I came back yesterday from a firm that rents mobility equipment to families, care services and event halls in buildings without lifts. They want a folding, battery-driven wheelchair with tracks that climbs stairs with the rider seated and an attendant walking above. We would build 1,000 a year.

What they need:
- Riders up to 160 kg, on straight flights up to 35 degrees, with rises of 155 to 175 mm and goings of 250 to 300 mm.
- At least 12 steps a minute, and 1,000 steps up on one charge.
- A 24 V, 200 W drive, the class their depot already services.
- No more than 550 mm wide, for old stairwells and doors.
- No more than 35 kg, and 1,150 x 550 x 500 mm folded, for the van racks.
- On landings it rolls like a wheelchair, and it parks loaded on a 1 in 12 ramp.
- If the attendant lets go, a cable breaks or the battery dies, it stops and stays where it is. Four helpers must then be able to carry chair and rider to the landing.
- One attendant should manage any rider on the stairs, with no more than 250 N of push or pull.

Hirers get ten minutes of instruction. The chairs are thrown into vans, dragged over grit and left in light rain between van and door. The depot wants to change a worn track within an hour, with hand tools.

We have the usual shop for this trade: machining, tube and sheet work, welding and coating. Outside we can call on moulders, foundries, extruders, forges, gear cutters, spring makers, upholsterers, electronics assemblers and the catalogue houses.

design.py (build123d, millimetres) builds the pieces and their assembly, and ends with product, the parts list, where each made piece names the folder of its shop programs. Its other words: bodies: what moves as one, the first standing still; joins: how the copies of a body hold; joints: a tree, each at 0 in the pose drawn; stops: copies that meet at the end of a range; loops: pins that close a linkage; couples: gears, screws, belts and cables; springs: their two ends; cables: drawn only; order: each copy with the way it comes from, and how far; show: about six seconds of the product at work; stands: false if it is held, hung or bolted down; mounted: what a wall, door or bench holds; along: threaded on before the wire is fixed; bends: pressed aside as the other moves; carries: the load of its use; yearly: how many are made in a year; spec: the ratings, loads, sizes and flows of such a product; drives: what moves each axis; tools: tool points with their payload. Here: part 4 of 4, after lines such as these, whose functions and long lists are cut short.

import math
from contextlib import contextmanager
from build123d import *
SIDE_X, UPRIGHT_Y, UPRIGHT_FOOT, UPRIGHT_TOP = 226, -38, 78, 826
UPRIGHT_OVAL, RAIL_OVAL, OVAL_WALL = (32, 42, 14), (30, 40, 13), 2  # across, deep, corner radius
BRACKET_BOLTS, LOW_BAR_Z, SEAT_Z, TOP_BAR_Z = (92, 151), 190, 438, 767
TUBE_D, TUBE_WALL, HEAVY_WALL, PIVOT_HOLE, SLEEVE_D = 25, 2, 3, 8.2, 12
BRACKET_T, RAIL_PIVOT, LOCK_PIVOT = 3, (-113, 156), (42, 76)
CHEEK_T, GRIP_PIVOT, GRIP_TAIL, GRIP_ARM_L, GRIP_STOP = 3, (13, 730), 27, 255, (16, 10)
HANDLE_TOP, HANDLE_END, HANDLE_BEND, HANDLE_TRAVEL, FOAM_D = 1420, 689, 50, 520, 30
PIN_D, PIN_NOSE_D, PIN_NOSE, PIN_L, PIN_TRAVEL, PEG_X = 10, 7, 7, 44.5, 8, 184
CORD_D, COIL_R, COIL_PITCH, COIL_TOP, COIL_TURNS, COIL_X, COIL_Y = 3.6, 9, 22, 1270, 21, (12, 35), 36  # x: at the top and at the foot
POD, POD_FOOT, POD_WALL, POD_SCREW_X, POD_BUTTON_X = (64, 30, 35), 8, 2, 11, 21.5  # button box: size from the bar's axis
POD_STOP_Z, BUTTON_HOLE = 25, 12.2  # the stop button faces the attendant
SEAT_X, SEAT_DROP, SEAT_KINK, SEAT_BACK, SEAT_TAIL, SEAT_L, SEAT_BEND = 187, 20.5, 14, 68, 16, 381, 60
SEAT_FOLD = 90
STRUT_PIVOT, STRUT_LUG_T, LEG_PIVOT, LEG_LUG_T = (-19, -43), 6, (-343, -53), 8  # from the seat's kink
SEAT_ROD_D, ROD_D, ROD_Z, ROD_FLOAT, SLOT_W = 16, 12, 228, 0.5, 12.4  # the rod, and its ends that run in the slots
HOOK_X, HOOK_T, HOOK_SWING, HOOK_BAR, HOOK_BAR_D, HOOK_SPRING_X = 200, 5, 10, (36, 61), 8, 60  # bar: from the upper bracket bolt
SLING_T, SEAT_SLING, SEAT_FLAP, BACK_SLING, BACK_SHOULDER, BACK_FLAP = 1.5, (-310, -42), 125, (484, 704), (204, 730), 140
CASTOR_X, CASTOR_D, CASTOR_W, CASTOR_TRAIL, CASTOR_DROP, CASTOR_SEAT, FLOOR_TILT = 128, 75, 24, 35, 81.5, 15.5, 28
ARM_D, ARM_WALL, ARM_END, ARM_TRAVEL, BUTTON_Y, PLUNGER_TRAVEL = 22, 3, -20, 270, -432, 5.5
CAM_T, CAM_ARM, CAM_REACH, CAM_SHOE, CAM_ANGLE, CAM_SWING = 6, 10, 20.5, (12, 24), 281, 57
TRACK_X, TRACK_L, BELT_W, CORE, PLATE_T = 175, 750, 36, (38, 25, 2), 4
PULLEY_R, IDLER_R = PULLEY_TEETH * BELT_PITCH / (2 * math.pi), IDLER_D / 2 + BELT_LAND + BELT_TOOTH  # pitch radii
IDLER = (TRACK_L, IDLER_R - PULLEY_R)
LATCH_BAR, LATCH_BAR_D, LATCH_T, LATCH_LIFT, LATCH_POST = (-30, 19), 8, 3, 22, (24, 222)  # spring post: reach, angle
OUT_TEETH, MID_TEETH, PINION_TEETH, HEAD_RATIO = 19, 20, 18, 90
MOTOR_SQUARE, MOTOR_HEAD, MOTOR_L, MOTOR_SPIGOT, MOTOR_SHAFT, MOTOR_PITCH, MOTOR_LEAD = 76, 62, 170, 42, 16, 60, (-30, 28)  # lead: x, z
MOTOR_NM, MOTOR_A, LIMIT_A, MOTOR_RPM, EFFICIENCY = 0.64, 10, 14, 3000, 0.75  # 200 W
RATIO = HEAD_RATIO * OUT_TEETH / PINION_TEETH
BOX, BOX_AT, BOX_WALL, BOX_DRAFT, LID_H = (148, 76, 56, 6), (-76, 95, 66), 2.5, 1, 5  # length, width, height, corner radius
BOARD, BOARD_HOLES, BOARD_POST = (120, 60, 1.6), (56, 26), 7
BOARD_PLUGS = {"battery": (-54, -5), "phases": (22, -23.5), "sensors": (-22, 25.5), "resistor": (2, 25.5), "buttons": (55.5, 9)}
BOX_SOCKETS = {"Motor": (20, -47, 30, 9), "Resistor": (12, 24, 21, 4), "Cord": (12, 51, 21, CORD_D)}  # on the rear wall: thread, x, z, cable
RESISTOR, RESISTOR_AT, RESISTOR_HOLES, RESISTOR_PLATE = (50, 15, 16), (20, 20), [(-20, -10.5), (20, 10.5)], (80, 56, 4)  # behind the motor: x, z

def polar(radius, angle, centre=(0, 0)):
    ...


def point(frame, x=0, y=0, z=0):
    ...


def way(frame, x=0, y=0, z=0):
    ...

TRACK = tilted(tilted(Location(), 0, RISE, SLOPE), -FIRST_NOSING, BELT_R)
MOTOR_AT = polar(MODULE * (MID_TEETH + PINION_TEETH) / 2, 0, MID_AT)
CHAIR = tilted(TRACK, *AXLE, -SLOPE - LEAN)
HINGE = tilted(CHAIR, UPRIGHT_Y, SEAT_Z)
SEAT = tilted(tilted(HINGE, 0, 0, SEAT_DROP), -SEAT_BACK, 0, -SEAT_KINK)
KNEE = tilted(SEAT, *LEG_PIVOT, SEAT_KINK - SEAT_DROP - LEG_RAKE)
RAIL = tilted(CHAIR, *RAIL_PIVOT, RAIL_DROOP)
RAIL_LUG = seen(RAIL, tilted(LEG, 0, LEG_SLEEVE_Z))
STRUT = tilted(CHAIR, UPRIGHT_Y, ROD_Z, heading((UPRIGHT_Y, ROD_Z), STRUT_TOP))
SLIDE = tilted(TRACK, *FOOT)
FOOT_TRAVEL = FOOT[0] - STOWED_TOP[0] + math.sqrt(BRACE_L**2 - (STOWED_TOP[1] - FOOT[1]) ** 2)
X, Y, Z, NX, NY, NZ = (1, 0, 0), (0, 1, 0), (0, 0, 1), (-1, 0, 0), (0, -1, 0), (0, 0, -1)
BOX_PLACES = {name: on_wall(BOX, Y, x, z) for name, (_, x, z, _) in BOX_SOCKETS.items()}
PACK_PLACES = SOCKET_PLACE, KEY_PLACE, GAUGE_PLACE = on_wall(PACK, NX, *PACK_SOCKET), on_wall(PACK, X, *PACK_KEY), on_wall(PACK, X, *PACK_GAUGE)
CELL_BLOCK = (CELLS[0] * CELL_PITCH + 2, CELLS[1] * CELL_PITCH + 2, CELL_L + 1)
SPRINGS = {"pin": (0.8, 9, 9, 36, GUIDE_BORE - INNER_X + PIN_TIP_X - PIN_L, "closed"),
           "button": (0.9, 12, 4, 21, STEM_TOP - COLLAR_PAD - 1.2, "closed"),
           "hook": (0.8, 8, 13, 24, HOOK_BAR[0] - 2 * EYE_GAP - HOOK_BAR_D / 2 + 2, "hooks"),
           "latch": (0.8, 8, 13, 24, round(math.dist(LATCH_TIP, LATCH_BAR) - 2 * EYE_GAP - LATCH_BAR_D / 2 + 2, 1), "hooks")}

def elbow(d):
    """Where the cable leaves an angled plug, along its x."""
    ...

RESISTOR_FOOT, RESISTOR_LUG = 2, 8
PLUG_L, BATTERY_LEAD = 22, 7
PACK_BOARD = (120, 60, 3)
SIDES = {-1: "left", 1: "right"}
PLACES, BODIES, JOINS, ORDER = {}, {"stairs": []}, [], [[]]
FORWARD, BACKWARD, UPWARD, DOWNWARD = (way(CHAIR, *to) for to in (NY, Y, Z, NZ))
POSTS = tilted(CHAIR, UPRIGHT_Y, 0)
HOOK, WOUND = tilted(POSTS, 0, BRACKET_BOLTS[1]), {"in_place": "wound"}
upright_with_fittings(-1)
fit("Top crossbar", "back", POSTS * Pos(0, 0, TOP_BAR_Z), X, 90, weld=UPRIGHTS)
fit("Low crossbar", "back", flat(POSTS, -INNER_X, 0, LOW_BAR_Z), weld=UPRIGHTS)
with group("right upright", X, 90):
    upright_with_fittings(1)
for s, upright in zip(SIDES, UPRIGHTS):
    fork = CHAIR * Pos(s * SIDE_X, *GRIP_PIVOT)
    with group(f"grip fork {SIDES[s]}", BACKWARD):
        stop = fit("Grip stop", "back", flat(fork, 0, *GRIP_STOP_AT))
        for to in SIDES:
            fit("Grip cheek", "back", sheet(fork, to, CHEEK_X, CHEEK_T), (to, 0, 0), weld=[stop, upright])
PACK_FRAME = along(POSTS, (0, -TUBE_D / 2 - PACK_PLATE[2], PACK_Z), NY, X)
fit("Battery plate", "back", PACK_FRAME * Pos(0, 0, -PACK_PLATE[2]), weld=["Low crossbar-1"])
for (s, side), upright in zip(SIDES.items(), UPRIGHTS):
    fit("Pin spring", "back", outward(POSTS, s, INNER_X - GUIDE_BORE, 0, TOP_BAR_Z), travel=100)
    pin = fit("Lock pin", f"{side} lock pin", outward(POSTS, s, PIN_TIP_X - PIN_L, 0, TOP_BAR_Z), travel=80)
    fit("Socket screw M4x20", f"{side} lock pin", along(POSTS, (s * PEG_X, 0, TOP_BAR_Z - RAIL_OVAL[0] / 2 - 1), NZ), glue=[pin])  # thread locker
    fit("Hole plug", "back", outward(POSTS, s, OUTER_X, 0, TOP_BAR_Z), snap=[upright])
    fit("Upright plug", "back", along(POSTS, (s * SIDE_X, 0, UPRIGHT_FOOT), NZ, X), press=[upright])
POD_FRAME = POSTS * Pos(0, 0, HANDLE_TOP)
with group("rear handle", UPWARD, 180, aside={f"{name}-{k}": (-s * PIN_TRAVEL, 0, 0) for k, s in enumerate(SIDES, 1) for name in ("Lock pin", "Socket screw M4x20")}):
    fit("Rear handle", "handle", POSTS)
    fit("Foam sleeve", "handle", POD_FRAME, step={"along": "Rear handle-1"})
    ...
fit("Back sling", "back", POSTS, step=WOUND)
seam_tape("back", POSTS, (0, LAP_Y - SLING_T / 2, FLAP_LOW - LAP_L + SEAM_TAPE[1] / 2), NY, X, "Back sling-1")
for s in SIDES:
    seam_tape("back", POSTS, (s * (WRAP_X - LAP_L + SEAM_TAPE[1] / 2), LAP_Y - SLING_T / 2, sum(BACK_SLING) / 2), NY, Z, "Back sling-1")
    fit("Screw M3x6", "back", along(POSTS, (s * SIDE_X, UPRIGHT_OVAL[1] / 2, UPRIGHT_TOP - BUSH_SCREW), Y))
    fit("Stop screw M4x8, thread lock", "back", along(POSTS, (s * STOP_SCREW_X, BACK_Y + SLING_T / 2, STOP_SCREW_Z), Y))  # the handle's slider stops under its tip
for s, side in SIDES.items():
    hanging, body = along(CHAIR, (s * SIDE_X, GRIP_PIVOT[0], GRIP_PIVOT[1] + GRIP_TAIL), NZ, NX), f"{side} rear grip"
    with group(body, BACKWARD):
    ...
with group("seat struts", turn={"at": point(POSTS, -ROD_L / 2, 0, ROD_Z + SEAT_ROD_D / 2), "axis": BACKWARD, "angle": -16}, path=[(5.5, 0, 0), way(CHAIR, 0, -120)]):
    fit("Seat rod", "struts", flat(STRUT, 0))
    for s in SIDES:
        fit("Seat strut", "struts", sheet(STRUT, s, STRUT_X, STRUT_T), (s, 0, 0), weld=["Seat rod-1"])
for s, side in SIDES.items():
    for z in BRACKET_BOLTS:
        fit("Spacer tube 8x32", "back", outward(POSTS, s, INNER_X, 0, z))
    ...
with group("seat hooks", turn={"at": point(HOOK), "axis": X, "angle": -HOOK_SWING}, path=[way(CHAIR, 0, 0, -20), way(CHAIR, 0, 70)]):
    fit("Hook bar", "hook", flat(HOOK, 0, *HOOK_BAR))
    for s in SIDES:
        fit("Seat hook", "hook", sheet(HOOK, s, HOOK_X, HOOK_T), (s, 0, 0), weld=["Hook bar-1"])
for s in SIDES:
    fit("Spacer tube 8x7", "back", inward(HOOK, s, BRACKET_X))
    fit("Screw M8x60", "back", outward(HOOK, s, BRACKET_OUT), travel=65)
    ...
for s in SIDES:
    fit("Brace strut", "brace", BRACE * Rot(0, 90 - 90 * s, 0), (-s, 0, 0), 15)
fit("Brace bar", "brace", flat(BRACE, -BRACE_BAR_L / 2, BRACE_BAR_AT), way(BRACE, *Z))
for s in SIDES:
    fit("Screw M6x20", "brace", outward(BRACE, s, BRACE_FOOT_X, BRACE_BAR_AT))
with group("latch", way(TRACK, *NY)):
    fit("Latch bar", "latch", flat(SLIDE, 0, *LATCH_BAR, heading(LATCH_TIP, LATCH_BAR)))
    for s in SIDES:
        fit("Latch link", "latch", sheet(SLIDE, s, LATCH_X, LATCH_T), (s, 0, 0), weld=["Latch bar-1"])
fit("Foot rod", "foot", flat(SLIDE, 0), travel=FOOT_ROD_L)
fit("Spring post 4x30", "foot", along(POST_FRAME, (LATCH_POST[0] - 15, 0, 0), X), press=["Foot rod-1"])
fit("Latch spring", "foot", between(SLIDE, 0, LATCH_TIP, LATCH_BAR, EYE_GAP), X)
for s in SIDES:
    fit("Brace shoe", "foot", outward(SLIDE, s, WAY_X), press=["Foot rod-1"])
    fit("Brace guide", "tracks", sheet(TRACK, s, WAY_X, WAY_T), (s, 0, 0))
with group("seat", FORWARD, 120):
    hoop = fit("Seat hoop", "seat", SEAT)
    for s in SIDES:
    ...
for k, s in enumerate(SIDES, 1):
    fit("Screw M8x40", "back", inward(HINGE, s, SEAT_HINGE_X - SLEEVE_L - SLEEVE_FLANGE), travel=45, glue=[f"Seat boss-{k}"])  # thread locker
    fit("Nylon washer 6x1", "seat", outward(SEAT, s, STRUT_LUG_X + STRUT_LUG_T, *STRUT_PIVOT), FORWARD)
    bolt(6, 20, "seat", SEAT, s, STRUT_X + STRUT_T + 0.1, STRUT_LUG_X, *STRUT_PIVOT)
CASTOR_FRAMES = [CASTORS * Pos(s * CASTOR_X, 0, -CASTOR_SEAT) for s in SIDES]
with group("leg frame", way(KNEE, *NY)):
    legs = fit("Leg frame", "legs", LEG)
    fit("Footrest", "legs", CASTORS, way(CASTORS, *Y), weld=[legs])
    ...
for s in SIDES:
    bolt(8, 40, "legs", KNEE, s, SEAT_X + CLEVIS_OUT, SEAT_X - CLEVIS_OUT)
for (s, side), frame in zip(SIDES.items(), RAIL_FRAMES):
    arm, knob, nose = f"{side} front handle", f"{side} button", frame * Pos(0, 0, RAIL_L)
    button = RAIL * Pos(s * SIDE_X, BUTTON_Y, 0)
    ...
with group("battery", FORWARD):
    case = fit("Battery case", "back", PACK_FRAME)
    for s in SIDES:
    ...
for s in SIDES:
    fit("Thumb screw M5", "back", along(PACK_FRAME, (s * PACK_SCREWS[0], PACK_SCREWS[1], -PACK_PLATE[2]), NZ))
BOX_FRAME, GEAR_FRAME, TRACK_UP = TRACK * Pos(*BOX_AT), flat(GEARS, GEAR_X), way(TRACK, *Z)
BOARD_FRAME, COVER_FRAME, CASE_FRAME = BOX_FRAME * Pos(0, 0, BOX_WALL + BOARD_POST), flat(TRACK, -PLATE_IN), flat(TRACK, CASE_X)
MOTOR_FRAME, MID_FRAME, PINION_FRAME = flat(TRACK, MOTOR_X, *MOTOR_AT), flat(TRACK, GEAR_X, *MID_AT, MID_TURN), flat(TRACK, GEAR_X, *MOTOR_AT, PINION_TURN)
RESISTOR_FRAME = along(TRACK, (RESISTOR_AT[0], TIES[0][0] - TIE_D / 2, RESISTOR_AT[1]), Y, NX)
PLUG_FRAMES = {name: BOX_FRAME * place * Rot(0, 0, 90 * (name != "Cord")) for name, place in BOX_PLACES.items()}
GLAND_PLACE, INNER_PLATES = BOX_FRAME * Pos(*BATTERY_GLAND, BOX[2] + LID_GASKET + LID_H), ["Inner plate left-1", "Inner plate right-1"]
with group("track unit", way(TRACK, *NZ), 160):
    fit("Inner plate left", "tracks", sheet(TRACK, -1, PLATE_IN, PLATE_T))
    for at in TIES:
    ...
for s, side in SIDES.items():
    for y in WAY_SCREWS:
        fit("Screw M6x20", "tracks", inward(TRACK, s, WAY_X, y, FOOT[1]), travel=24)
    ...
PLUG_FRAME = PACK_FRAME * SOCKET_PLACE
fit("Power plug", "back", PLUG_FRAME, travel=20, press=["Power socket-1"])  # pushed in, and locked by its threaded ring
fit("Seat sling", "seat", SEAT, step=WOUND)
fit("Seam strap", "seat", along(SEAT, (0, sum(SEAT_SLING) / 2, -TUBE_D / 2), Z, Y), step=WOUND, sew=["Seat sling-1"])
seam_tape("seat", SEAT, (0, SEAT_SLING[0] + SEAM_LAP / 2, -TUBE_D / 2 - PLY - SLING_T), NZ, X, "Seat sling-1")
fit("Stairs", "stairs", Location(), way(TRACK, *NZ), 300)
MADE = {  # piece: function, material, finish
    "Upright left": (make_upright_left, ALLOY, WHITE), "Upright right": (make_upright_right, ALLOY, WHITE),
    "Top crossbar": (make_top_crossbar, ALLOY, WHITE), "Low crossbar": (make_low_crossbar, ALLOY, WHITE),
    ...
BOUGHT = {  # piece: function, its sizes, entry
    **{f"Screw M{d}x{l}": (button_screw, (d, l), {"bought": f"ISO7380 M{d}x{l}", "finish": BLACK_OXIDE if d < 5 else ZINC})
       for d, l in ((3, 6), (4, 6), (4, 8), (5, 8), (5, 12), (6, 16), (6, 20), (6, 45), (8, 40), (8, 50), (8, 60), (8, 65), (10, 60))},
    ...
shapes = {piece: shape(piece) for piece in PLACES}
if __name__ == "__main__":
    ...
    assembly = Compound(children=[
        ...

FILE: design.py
        *[at * shapes["Hook bar"] for at in PLACES["Hook bar"]],  # Hook bar
        *[at * shapes["Seat hook"] for at in PLACES["Seat hook"]],  # Seat hook
        *[at * shapes["Spacer tube 8x7"] for at in PLACES["Spacer tube 8x7"]],  # Spacer tube 8x7
        *[at * shapes["Screw M8x60"] for at in PLACES["Screw M8x60"]],  # Screw M8x60
        *[at * shapes["Washer M8"] for at in PLACES["Washer M8"]],  # Washer M8
        *[at * shapes["Spring post 4x40"] for at in PLACES["Spring post 4x40"]],  # Spring post 4x40
        *[at * shapes["Hook spring"] for at in PLACES["Hook spring"]],  # Hook spring
        *[at * shapes["Brace strut"] for at in PLACES["Brace strut"]],  # Brace strut
        *[at * shapes["Brace bar"] for at in PLACES["Brace bar"]],  # Brace bar
        *[at * shapes["Screw M6x20"] for at in PLACES["Screw M6x20"]],  # Screw M6x20
        *[at * shapes["Latch bar"] for at in PLACES["Latch bar"]],  # Latch bar
        *[at * shapes["Latch link"] for at in PLACES["Latch link"]],  # Latch link
        *[at * shapes["Foot rod"] for at in PLACES["Foot rod"]],  # Foot rod
        *[at * shapes["Spring post 4x30"] for at in PLACES["Spring post 4x30"]],  # Spring post 4x30
        *[at * shapes["Latch spring"] for at in PLACES["Latch spring"]],  # Latch spring
        *[at * shapes["Brace shoe"] for at in PLACES["Brace shoe"]],  # Brace shoe
        *[at * shapes["Brace guide"] for at in PLACES["Brace guide"]],  # Brace guide
        *[at * shapes["Seat hoop"] for at in PLACES["Seat hoop"]],  # Seat hoop
        *[at * shapes["Strut lug"] for at in PLACES["Strut lug"]],  # Strut lug
        *[at * shapes["Leg lug"] for at in PLACES["Leg lug"]],  # Leg lug
        *[at * shapes["Knee spacer"] for at in PLACES["Knee spacer"]],  # Knee spacer
        *[at * shapes["Seat sleeve"] for at in PLACES["Seat sleeve"]],  # Seat sleeve
        *[at * shapes["Seat plug"] for at in PLACES["Seat plug"]],  # Seat plug
        *[at * shapes["Screw M8x40"] for at in PLACES["Screw M8x40"]],  # Screw M8x40
        *[at * shapes["Nylon washer 6x1"] for at in PLACES["Nylon washer 6x1"]],  # Nylon washer 6x1
        *[at * shapes["Leg frame"] for at in PLACES["Leg frame"]],  # Leg frame
        *[at * shapes["Footrest"] for at in PLACES["Footrest"]],  # Footrest
        *[at * shapes["Leg sleeve"] for at in PLACES["Leg sleeve"]],  # Leg sleeve
        *[at * shapes["Castor sleeve"] for at in PLACES["Castor sleeve"]],  # Castor sleeve
        *[at * shapes["Spacer tube 6x25"] for at in PLACES["Spacer tube 6x25"]],  # Spacer tube 6x25
        *[at * shapes["Clevis"] for at in PLACES["Clevis"]],  # Clevis
        *[at * shapes["Castor head"] for at in PLACES["Castor head"]],  # Castor head
        *[at * shapes["Castor fork"] for at in PLACES["Castor fork"]],  # Castor fork
        *[at * shapes["Castor wheel"] for at in PLACES["Castor wheel"]],  # Castor wheel
        *[at * shapes["Castor tyre"] for at in PLACES["Castor tyre"]],  # Castor tyre
        *[at * shapes["Screw M10x60"] for at in PLACES["Screw M10x60"]],  # Screw M10x60
        *[at * shapes["Lock nut M10"] for at in PLACES["Lock nut M10"]],  # Lock nut M10
        *[at * shapes["Red crossbar"] for at in PLACES["Red crossbar"]],  # Red crossbar
        *[at * shapes["Rail"] for at in PLACES["Rail"]],  # Rail
        *[at * shapes["Rail lug"] for at in PLACES["Rail lug"]],  # Rail lug
        *[at * shapes["Rail plug"] for at in PLACES["Rail plug"]],  # Rail plug
        *[at * shapes["Front handle"] for at in PLACES["Front handle"]],  # Front handle
        *[at * shapes["Rail slider"] for at in PLACES["Rail slider"]],  # Rail slider
        *[at * shapes["Spring pin 4x20"] for at in PLACES["Spring pin 4x20"]],  # Spring pin 4x20
        *[at * shapes["Stop sleeve"] for at in PLACES["Stop sleeve"]],  # Stop sleeve
        *[at * shapes["Rail collar"] for at in PLACES["Rail collar"]],  # Rail collar
        *[at * shapes["Plunger"] for at in PLACES["Plunger"]],  # Plunger
        *[at * shapes["Plunger bush"] for at in PLACES["Plunger bush"]],  # Plunger bush
        *[at * shapes["Button spring"] for at in PLACES["Button spring"]],  # Button spring
        *[at * shapes["Red button"] for at in PLACES["Red button"]],  # Red button
        *[at * shapes["Nylon washer 12x1"] for at in PLACES["Nylon washer 12x1"]],  # Nylon washer 12x1
        *[at * shapes["Screw M5x8"] for at in PLACES["Screw M5x8"]],  # Screw M5x8
        *[at * shapes["Battery case"] for at in PLACES["Battery case"]],  # Battery case
        *[at * shapes["Insert M5"] for at in PLACES["Insert M5"]],  # Insert M5
        *[at * shapes["Power socket"] for at in PLACES["Power socket"]],  # Power socket
        *[at * shapes["Panel nut M20"] for at in PLACES["Panel nut M20"]],  # Panel nut M20
        *[at * shapes["Key switch"] for at in PLACES["Key switch"]],  # Key switch
        *[at * shapes["Charge gauge"] for at in PLACES["Charge gauge"]],  # Charge gauge
        *[at * shapes["Cell pack"] for at in PLACES["Cell pack"]],  # Cell pack
        *[at * shapes["Foam pad"] for at in PLACES["Foam pad"]],  # Foam pad
        *[at * shapes["Battery gasket"] for at in PLACES["Battery gasket"]],  # Battery gasket
        *[at * shapes["Battery lid"] for at in PLACES["Battery lid"]],  # Battery lid
        *[at * shapes["Tapping screw 2.9x13"] for at in PLACES["Tapping screw 2.9x13"]],  # Tapping screw 2.9x13
        *[at * shapes["Thumb screw M5"] for at in PLACES["Thumb screw M5"]],  # Thumb screw M5
        *[at * shapes["Inner plate left"] for at in PLACES["Inner plate left"]],  # Inner plate left
        *[at * shapes["Tie tube"] for at in PLACES["Tie tube"]],  # Tie tube
        *[at * shapes["Inner plate right"] for at in PLACES["Inner plate right"]],  # Inner plate right
        *[at * shapes["Track core left"] for at in PLACES["Track core left"]],  # Track core left
        *[at * shapes["Track core right"] for at in PLACES["Track core right"]],  # Track core right
        *[at * shapes["Resistor plate"] for at in PLACES["Resistor plate"]],  # Resistor plate
        *[at * shapes["Brake resistor"] for at in PLACES["Brake resistor"]],  # Brake resistor
        *[at * shapes["Slide strip"] for at in PLACES["Slide strip"]],  # Slide strip
        *[at * shapes["Sunk screw M4x12"] for at in PLACES["Sunk screw M4x12"]],  # Sunk screw M4x12
        *[at * shapes["Bearing cup"] for at in PLACES["Bearing cup"]],  # Bearing cup
        *[at * shapes["Bearing 6901 outer ring"] for at in PLACES["Bearing 6901 outer ring"]],  # Bearing 6901 outer ring
        *[at * shapes["Bearing 6901 inner ring"] for at in PLACES["Bearing 6901 inner ring"]],  # Bearing 6901 inner ring
        *[at * shapes["Screw M4x6"] for at in PLACES["Screw M4x6"]],  # Screw M4x6
        *[at * shapes["Gear case"] for at in PLACES["Gear case"]],  # Gear case
        *[at * shapes["Bearing 6804 outer ring"] for at in PLACES["Bearing 6804 outer ring"]],  # Bearing 6804 outer ring
        *[at * shapes["Bearing 6804 inner ring"] for at in PLACES["Bearing 6804 inner ring"]],  # Bearing 6804 inner ring
        *[at * shapes["Dowel 4x12"] for at in PLACES["Dowel 4x12"]],  # Dowel 4x12
        *[at * shapes["Dowel 16x32"] for at in PLACES["Dowel 16x32"]],  # Dowel 16x32
        *[at * shapes["Gearmotor"] for at in PLACES["Gearmotor"]],  # Gearmotor
        *[at * shapes["Gearmotor output"] for at in PLACES["Gearmotor output"]],  # Gearmotor output
        *[at * shapes["Parallel key"] for at in PLACES["Parallel key"]],  # Parallel key
        *[at * shapes["Pinion"] for at in PLACES["Pinion"]],  # Pinion
        *[at * shapes["End washer"] for at in PLACES["End washer"]],  # End washer
        *[at * shapes["Screw M5x12"] for at in PLACES["Screw M5x12"]],  # Screw M5x12
        *[at * shapes["Socket screw M5x75"] for at in PLACES["Socket screw M5x75"]],  # Socket screw M5x75
        *[at * shapes["Shim 16x29x1"] for at in PLACES["Shim 16x29x1"]],  # Shim 16x29x1
        *[at * shapes["Middle gear"] for at in PLACES["Middle gear"]],  # Middle gear
        *[at * shapes["Needle bearing"] for at in PLACES["Needle bearing"]],  # Needle bearing
        *[at * shapes["Output gear"] for at in PLACES["Output gear"]],  # Output gear
        *[at * shapes["Shaft seal"] for at in PLACES["Shaft seal"]],  # Shaft seal
        *[at * shapes["Gasket"] for at in PLACES["Gasket"]],  # Gasket
        *[at * shapes["Gear cover"] for at in PLACES["Gear cover"]],  # Gear cover
        *[at * shapes["Sunk screw M5x20"] for at in PLACES["Sunk screw M5x20"]],  # Sunk screw M5x20
        *[at * shapes["Controller tray"] for at in PLACES["Controller tray"]],  # Controller tray
        *[at * shapes["Screw M6x16"] for at in PLACES["Screw M6x16"]],  # Screw M6x16
        *[at * shapes["Shaft collar"] for at in PLACES["Shaft collar"]],  # Shaft collar
        *[at * shapes["Drive shaft"] for at in PLACES["Drive shaft"]],  # Drive shaft
        *[at * shapes["Parallel key 4x45"] for at in PLACES["Parallel key 4x45"]],  # Parallel key 4x45
        *[at * shapes["Set screw M4x4"] for at in PLACES["Set screw M4x4"]],  # Set screw M4x4
        *[at * shapes["Parallel key 4x32"] for at in PLACES["Parallel key 4x32"]],  # Parallel key 4x32
        *[at * shapes["Drive pulley"] for at in PLACES["Drive pulley"]],  # Drive pulley
        *[at * shapes["Set screw M5x12"] for at in PLACES["Set screw M5x12"]],  # Set screw M5x12
        *[at * shapes["Dowel 5x12"] for at in PLACES["Dowel 5x12"]],  # Dowel 5x12
        *[at * shapes["Idler axle"] for at in PLACES["Idler axle"]],  # Idler axle
        *[at * shapes["Tension block"] for at in PLACES["Tension block"]],  # Tension block
        *[at * shapes["Socket screw M4x25"] for at in PLACES["Socket screw M4x25"]],  # Socket screw M4x25
        *[at * shapes["Spacer ring 8x2"] for at in PLACES["Spacer ring 8x2"]],  # Spacer ring 8x2
        *[at * shapes["Idler roller"] for at in PLACES["Idler roller"]],  # Idler roller
        *[at * shapes["Bearing 608 outer ring"] for at in PLACES["Bearing 608 outer ring"]],  # Bearing 608 outer ring
        *[at * shapes["Bearing 608 inner ring"] for at in PLACES["Bearing 608 inner ring"]],  # Bearing 608 inner ring
        *[at * shapes["Track belt"] for at in PLACES["Track belt"]],  # Track belt
        *[at * shapes["Outer plate left"] for at in PLACES["Outer plate left"]],  # Outer plate left
        *[at * shapes["Pivot bush"] for at in PLACES["Pivot bush"]],  # Pivot bush
        *[at * shapes["Outer plate right"] for at in PLACES["Outer plate right"]],  # Outer plate right
        *[at * shapes["Heat block"] for at in PLACES["Heat block"]],  # Heat block
        *[at * shapes["Controller case"] for at in PLACES["Controller case"]],  # Controller case
        *[at * shapes["Screw M4x8"] for at in PLACES["Screw M4x8"]],  # Screw M4x8
        *[at * shapes["Tapping screw 2.9x6.5"] for at in PLACES["Tapping screw 2.9x6.5"]],  # Tapping screw 2.9x6.5
        *[at * shapes["Gap pad"] for at in PLACES["Gap pad"]],  # Gap pad
        *[at * shapes["Controller board"] for at in PLACES["Controller board"]],  # Controller board
        *[at * shapes["Motor socket"] for at in PLACES["Motor socket"]],  # Motor socket
        *[at * shapes["Motor plug"] for at in PLACES["Motor plug"]],  # Motor plug
        *[at * shapes["Resistor socket"] for at in PLACES["Resistor socket"]],  # Resistor socket
        *[at * shapes["Resistor plug"] for at in PLACES["Resistor plug"]],  # Resistor plug
        *[at * shapes["Cord socket"] for at in PLACES["Cord socket"]],  # Cord socket
        *[at * shapes["Cord plug"] for at in PLACES["Cord plug"]],  # Cord plug
        *[at * shapes["Controller gasket"] for at in PLACES["Controller gasket"]],  # Controller gasket
        *[at * shapes["Controller lid"] for at in PLACES["Controller lid"]],  # Controller lid
        *[at * shapes["Gland M16"] for at in PLACES["Gland M16"]],  # Gland M16
        *[at * shapes["Gland nut M16"] for at in PLACES["Gland nut M16"]],  # Gland nut M16
        *[at * shapes["Wheel centre"] for at in PLACES["Wheel centre"]],  # Wheel centre
        *[at * shapes["Wheel tyre"] for at in PLACES["Wheel tyre"]],  # Wheel tyre
        *[at * shapes["Spacer tube 8x14"] for at in PLACES["Spacer tube 8x14"]],  # Spacer tube 8x14
        *[at * shapes["Screw M8x65"] for at in PLACES["Screw M8x65"]],  # Screw M8x65
        *[at * shapes["Power plug"] for at in PLACES["Power plug"]],  # Power plug
        *[at * shapes["Seat sling"] for at in PLACES["Seat sling"]],  # Seat sling
        *[at * shapes["Seam strap"] for at in PLACES["Seam strap"]],  # Seam strap
        *[at * shapes["Stairs"] for at in PLACES["Stairs"]],  # Stairs
    ])


# ================================================================ product
def hinge(name, on, moves, frame, *at, axis=X, **more):
    return {"name": name, "type": "hinge", "on": on, "moves": moves, "at": point(frame, *at), "axis": axis, **more}


def slide(name, on, moves, frame, axis, span, *at, **more):
    return {"name": name, "type": "slide", "on": on, "moves": moves, "at": point(frame, *at), "axis": way(frame, *axis), "range": span, **more}


def via(body, frame, at, toward):
    return [body, point(frame, *at), way(frame, *Vector(toward).normalized())]


def both(joint, value):
    return {f"{side} {joint}": value for side in SIDES.values()}


JOINTS = [
    slide("climb", "stairs", "tracks", TRACK, Y, [-300, 250], loose=True),
    hinge("track drive", "tracks", "shaft", TRACK),
    hinge("middle gear", "tracks", "middle gear", MID_FRAME),
    hinge("pinion", "tracks", "pinion", MOTOR_FRAME),
    hinge("track swing", "tracks", "back", CHAIR),
    hinge("brace", "back", "brace", HINGE),
    slide("brace foot", "tracks", "foot", SLIDE, Y, [-FOOT_TRAVEL, 0], after={"latch": -LATCH_LIFT}, holds_by=["Latch bar-1", "Brace guide-1"]),
    hinge("latch", "foot", "latch", SLIDE, range=[-LATCH_LIFT, 0]),
    hinge("seat fold", "back", "seat", HINGE, range=[-SEAT_FOLD, 0], after={"seat hook": -HOOK_SWING}),
    hinge("seat struts", "seat", "struts", SEAT, 0, *STRUT_PIVOT),
    hinge("knee", "seat", "legs", KNEE),
    hinge("rails", "back", "rails", RAIL),
    hinge("seat hook", "back", "hook", HOOK, range=[-HOOK_SWING, 0]),
    slide("rear handle", "back", "handle", POD_FRAME, Z, [-HANDLE_TRAVEL, 0], after=both("lock pin", -PIN_TRAVEL),
          holds_by=["Lock pin-1", "Rear handle-1"]),
]
STOPS = [("brace foot", 0, "Brace shoe-1", "Brace guide-1"), ("brace foot", -FOOT_TRAVEL, "Brace shoe-1", "Brace guide-1"), ("latch", 0, "Latch bar-1", "Brace guide-1"),
         ("seat fold", 0, "Seat rod-1", "Slot plate-1"), ("seat fold", -SEAT_FOLD, "Seat rod-1", "Slot plate-1"),
         ("seat hook", 0, "Seat hook-1", "Seat rod-1"), ("seat hook", -HOOK_SWING, "Seat hook-1", "Low crossbar-1"),
         ("rear handle", 0, "Handle slider-1", "Stop screw M4x8, thread lock-1"), ("rear handle", -HANDLE_TRAVEL, "Handle slider-1", "Spacer tube 8x32-2")]
COIL_SPRINGS = [("Latch spring-1", PLACES["Latch spring"][0], "latch", "foot", "latch")]

for k, ((s, side), castor) in enumerate(zip(SIDES.items(), CASTOR_FRAMES), 1):
    JOINTS += [
        hinge(f"{side} idler", "tracks", f"{side} idler", TRACK, s * TRACK_X, *IDLER),
        hinge(f"{side} wheel", "back", f"{side} wheel", CHAIR, s * SIDE_X),
        hinge(f"{side} wheel lock", "back", f"{side} wheel lock", CHAIR, s * SIDE_X, *LOCK_PIVOT, range=[-CAM_SWING, 0], holds_by=[f"Cam spacer-{3 * k - 2}", f"Bracket plate-{2 * k}"]),
        hinge(f"{side} castor", "legs", f"{side} castor", castor, axis=way(castor, *Z)),
        hinge(f"{side} castor wheel", f"{side} castor", f"{side} castor wheel", castor, 0, CASTOR_TRAIL, CASTOR_SEAT - CASTOR_DROP),
        hinge(f"{side} rear grip", "back", f"{side} rear grip", CHAIR, s * SIDE_X, *GRIP_PIVOT, range=[0, 90], holds_by=[f"Grip spacer-{2 * k - 1}", f"Grip cheek-{2 * k - 1}"]),
        slide(f"{side} lock pin", "back", f"{side} lock pin", POSTS, (s, 0, 0), [-PIN_TRAVEL, 0], s * PEG_X, 0, TOP_BAR_Z),
        slide(f"{side} button", "rails", f"{side} button", RAIL, Z, [-PLUNGER_TRAVEL, 0], s * SIDE_X, BUTTON_Y),
        slide(f"{side} front handle", "rails", f"{side} front handle", RAIL, NY, [0, ARM_TRAVEL], s * SIDE_X, BUTTON_Y, after={f"{side} button": -PLUNGER_TRAVEL},
              holds_by=[f"Plunger-{k}", f"Front handle-{k}"]),
    ]
    STOPS += [(f"{side} wheel lock", at, f"Cam lever-{k}", f"Spring pin 5x36-{k}") for at in (0, -CAM_SWING)]
    STOPS += [(f"{side} rear grip", at, f"Grip arm-{k}", f"Grip stop-{k}") for at in (0, 90)]
    STOPS += [(f"{side} lock pin", at, f"Socket screw M4x20-{k}", f"Pin guide-{k}") for at in (0, -PIN_TRAVEL)]
    STOPS += [(f"{side} button", 0, f"Plunger-{k}", f"Plunger bush-{k}"), (f"{side} button", -PLUNGER_TRAVEL, f"Plunger-{k}", f"Front handle-{k}"),
              (f"{side} front handle", 0, f"Grip-{k + 2}", f"Rail collar-{k}"), (f"{side} front handle", ARM_TRAVEL, f"Stop sleeve-{k}", f"Rail collar-{k}")]
    COIL_SPRINGS += [(f"Hook spring-{k}", PLACES["Hook spring"][k - 1], "hook", "back", "hook"),
                     (f"Pin spring-{k}", PLACES["Pin spring"][k - 1], "pin", "back", f"{side} lock pin"),
                     (f"Button spring-{k}", PLACES["Button spring"][k - 1], "button", "rails", f"{side} button")]

COIL_LEAN = (COIL_X[1] - COIL_X[0]) / (4 * COIL_TURNS)
COIL = [via("handle", POSTS, (*polar(COIL_R, 90 * k, (COIL_X[0] + k * COIL_LEAN, COIL_Y)), COIL_TOP - k * COIL_PITCH / 4), (*polar(2 * math.pi * COIL_R, 90 * k + 90), -COIL_PITCH))
        for k in range(4 * COIL_TURNS)]
KEY_FRAME, GAUGE_FRAME = PACK_FRAME * KEY_PLACE, PACK_FRAME * GAUGE_PLACE
PACK_TOP, MOTOR_BACK = BOX_WALL + CELL_BLOCK[2] + PACK_BOARD[2] / 2, MOTOR_AT[0] + MOTOR_SQUARE / 2 - 1


def plug(name):
    return via("tracks", BOARD_FRAME, (*BOARD_PLUGS[name], BOARD[2]), NZ)


def cable(d, finish, *points):
    return {"d": d, "finish": f"{finish} rubber", "through": list(points)}


def outlet(name, toward=X):
    return via("tracks", PLUG_FRAMES[name], elbow(BOX_SOCKETS[name][0]), toward)


def inside(name, d, finish, to, *points):
    """The wires from a socket in the controller's wall to their plug on the board."""
    return cable(d, finish, via("tracks", BOX_FRAME * BOX_PLACES[name], (0, 0, -14), NZ), *[via("tracks", BOX_FRAME, *spot) for spot in points], plug(to))


def pack_wire(side, y, frame, at, finish):
    return cable(3, finish, via("back", PACK_FRAME, (side * PACK_BOARD[0] / 2, y, PACK_TOP), (side, 0, 0)), via("back", frame, at, (0, 0, 1)))


def pod_wire(finish, *points):
    return cable(1, finish, *[via("handle", POD_FRAME, *spot) for spot in points])


LEAD_LOOP = [((-46, 3, 103), (-0.6, -0.7, 0.3)), ((-43, -43, 96), (0.7, -0.5, -0.5)), ((-7, -30, 66), (0.4, 0.8, -0.5))]  # slack for stowing the tracks, with bends of 3.5 diameters at least
CLIMB_PER_DEGREE = PULLEY_R * math.pi / 180
product = {
    "name": "Tracked stair-climbing chair",
    "yearly": 1000,
    "pieces": {**{piece: {"folder": piece.lower().replace(" ", "_"), "material": material, "finish": finish} for piece, (_, material, finish) in MADE.items()},
               **{piece: entry for piece, (_, _, entry) in BOUGHT.items()}},
    "bodies": BODIES,
    "joins": JOINS,
    "joints": JOINTS,
    "stops": [{"joint": joint, "at": at, "between": pair} for joint, at, *pair in STOPS],
    "loops": [{"between": ["brace", "foot"], "at": point(SLIDE), "axis": X},
              {"between": ["rails", "legs"], "at": point(RAIL, 0, *RAIL_LUG), "axis": X},
              {"between": ["back", "struts"], "at": point(STRUT), "axis": X, "type": "slot", "along": UPWARD}],
    "couples": [{"follows": "middle gear", "drive": "track drive", "ratio": -OUT_TEETH / MID_TEETH, "between": ["Middle gear-1", "Output gear-1"]},
                {"follows": "pinion", "drive": "middle gear", "ratio": -MID_TEETH / PINION_TEETH, "between": ["Pinion-1", "Middle gear-1"]},
                *[{"follows": f"{side} idler", "drive": "track drive", "between": [f"Idler roller-{k}", f"Drive pulley-{k}"], "belt": f"Track belt-{k}"}
                  for k, side in enumerate(SIDES.values(), 1)]],
    "springs": [{"copy": copy, "from": [a, point(at)], "to": [b, point(at, 0, 0, SPRINGS[kind][4])]} for copy, at, kind, a, b in COIL_SPRINGS],
    "bends": [[f"Wheel tyre-{k}", f"Lock shoe-{k}"] for k in (1, 2)],
    "drives": [{"joint": "track drive", "by": ["Gearmotor-1", "Gearmotor output-1"], "rated": round(MOTOR_NM * RATIO * EFFICIENCY, 1), "peak": round(MOTOR_NM * LIMIT_A / MOTOR_A * RATIO * EFFICIENCY),
                "speed": round(6 * MOTOR_RPM / RATIO), "brake": True}],
    "tools": [{"on": "Seat hoop-1", "at": point(SEAT, 0, -SEAT_L / 3, TUBE_D / 2), "payload_kg": 160}],
    "carries": [{"on": ["Seat sling-1"], "newtons": 1570}, {"on": ["Back sling-1"], "newtons": 600, "way": BACKWARD}],
    # Rails: battery 25.9 V (29.4 V full), 25 A, through its protection board, fuse and key switch to the charge gauge and the socket, and by the battery lead to J1;
    #   the charger takes the lead's place in that socket. Bridge rail 25.9 V, 14 A, from contactor K1 (16 A).
    #   12 V, 0.5 A, from U1 (72 V input), for the gate drivers; 5 V, 0.1 A, from U2, for the microcontroller U3 and the Hall sensors.
    # Motor: 10 A rated, from the half bridges Q1 to Q6 (60 V, 2.8 milliohm, 0.3 W each at the limit) at J2, by the motor lead. A shunt in each phase measures
    #   both ways, so the 14 A limit holds up and down. Thermistor TH1 watches the bridges, which give their heat to the tray.
    # Brake, 24 V 0.4 A, and the three Hall sensors: J3, by the motor lead.
    # Going down, the motor returns about 42 W to the battery; above 29.4 V, Q7 pulses it into the brake resistor at J5.
    # Handle, J4, by the four-core coiled cord: the feed passes the stop button to both poles of the up and down buttons. One pole tells U3 the direction;
    #   the other supplies K1's coil and the brake, whose low sides U3 must switch on as well (Q8, Q9). So the stop button, letting go, a broken cord
    #   or a dead U3 each cut the drive and close the brake, and no single short starts it.
    "cables": [
        cable(BATTERY_LEAD, "black", via("back", PLUG_FRAME, (0, 0, 14), Z), via("back", PLUG_FRAME, (0, 0, PLUG_L), Z), *[via("tracks", GLAND_PLACE, *spot) for spot in LEAD_LOOP],
              via("tracks", GLAND_PLACE, (0, 0, 25), NZ), via("tracks", GLAND_PLACE, (0, 0, -8), NZ)),
        *[cable(3, finish, via("tracks", GLAND_PLACE, (x, 0, -8), NZ), via("tracks", BOX_FRAME, (x - 51, 7, 42), (-0.3, -1, -0.5)), plug("battery"))
          for x, finish in ((-1.6, "red"), (1.6, "black"))],
        cable(BOX_SOCKETS["Motor"][3], "black", outlet("Motor"), via("tracks", TRACK, (-95, 149, 42), (1, 0, -0.1)), via("tracks", TRACK, (MOTOR_LEAD[0] - 30, 146, 36), (1, -0.1, -0.15)),
              via("tracks", TRACK, (MOTOR_LEAD[0], MOTOR_BACK, MOTOR_LEAD[1]), NY)),
        inside("Motor", 5, "black", "phases", ((-28, 2, 38), (1, -0.3, 0.2)), ((4, -16, 44), (1, -0.4, 0))),
        inside("Motor", 3, "black", "sensors", ((-37, 13, 32), (1, 0, 0.2)), ((-25, 21, 30), (0.6, 0.7, -0.6))),
        *[cable(2, "black", outlet("Resistor"), via("tracks", RESISTOR_FRAME, (s * (RESISTOR[0] / 2 + RESISTOR_LUG), 20, 18), (0, -1, -0.6)),
                via("tracks", RESISTOR_FRAME, (s * (RESISTOR[0] / 2 + RESISTOR_LUG), 2, RESISTOR[2] / 2), NY)) for s in SIDES],
        inside("Resistor", 2, "black", "resistor", ((17, 16, 26), (-1, 0, 0.4)), ((6, 22, 28), (-1, 0.8, -0.4))),
        cable(CORD_D, "black", via("handle", POD_FRAME, (0, 0, 20), NZ), via("handle", POD_FRAME, (0, 0, -FOAM_D / 2 - 5), NZ), *COIL,
              *[via("back", POSTS, (COIL_X[1], y, z), NZ) for y, z in ((COIL_Y, TOP_BAR_Z), (COIL_Y - 6, BACK_SLING[0]), (16, ROD_Z + 100))],
              via("tracks", TRACK, (32, 180, 66), (-0.2, -1, 0)), outlet("Cord", NX)),
        inside("Cord", 2, "black", "buttons", ((53.5, 16, 22), (0.3, -1, 0))),
        # In the button box: the feed to the stop button and on to both buttons; from each its direction, and the common return.
        pod_wire("red", ((0, 0, 18), Z), ((-2.2, -2, POD_STOP_Z), Z)),
        *[pod_wire("red", ((2.2, -1, POD_STOP_Z), NY), ((s * POD_SCREW_X, -6, 22), (s, 0, 0)), ((s * POD_BUTTON_X, -2.2, POD[2] - 14), (s, 0.5, 0))) for s in SIDES],
        *[pod_wire(finish, ((s * (POD_BUTTON_X + x), 2.2, POD[2] - 14), (-s, 0.7, 0)), ((s * POD_SCREW_X, 6, 18), (-s, 0, 0)), ((0, 0, 18), (-s, -1, 0)))
          for s in SIDES for x, finish in ((-2.2, "blue"), (2.2, "black"))],
        pack_wire(1, -20, KEY_FRAME, (4, 0, -20), "red"), pack_wire(-1, -20, PLUG_FRAME, (-4, 0, -16), "black"),
        cable(3, "red", via("back", KEY_FRAME, (-4, 0, -20), NZ), via("back", PACK_FRAME, (73, 10, 50), Y), via("back", PACK_FRAME, (58, 43.5, 50), NX),
              via("back", PACK_FRAME, (-60, 43.5, 44), NX), via("back", PLUG_FRAME, (4, 0, -16), Z)),
        cable(1, "red", via("back", KEY_FRAME, (-4, 0, -20), NZ), via("back", GAUGE_FRAME, (4, 0, -16), Z)),
        cable(1, "black", via("back", PACK_FRAME, (PACK_BOARD[0] / 2, 20, PACK_TOP), X), via("back", GAUGE_FRAME, (-4, 0, -16), Z)),
        cable(2, "red", *[via(f"{side} lock pin", POSTS, (s * (PEG_X - 3.5), 0, TOP_BAR_Z - RAIL_OVAL[0] / 2 - 3), X) for s, side in SIDES.items()]),  # release cord
    ],
    "order": ORDER[0],
    "show": [{"move": {**both("button", -PLUNGER_TRAVEL), **both("rear grip", 90)}, "seconds": 0.4},
             {"move": both("front handle", ARM_TRAVEL), "seconds": 0.5},
             *[{"move": {"climb": to, "track drive": -to / CLIMB_PER_DEGREE}, "seconds": seconds, "steady": True} for to, seconds in ((-200, 1.2), (200, 2.4))],
             {"move": {**both("front handle", 0), **both("rear grip", 0), **both("lock pin", -PIN_TRAVEL), "seat hook": -HOOK_SWING, "latch": -LATCH_LIFT}, "seconds": 0.5},
             {"move": {"rear handle": -HANDLE_TRAVEL, "seat fold": -SEAT_FOLD, "brace foot": -FOOT_TRAVEL}, "seconds": 1.5}],
    "stands": False,
    "mounted": ["Stairs-1"],
    "spec": {"size": [500, None, None], "grams": 27000, "volts": 24, "watts": 200,
             "loads": [{"joint": "track drive", "newton_metres": 42},
                       {"on": "Rear handle-1", "newtons": 600, "way": NZ, "at": point(POD_FRAME)}]},
}
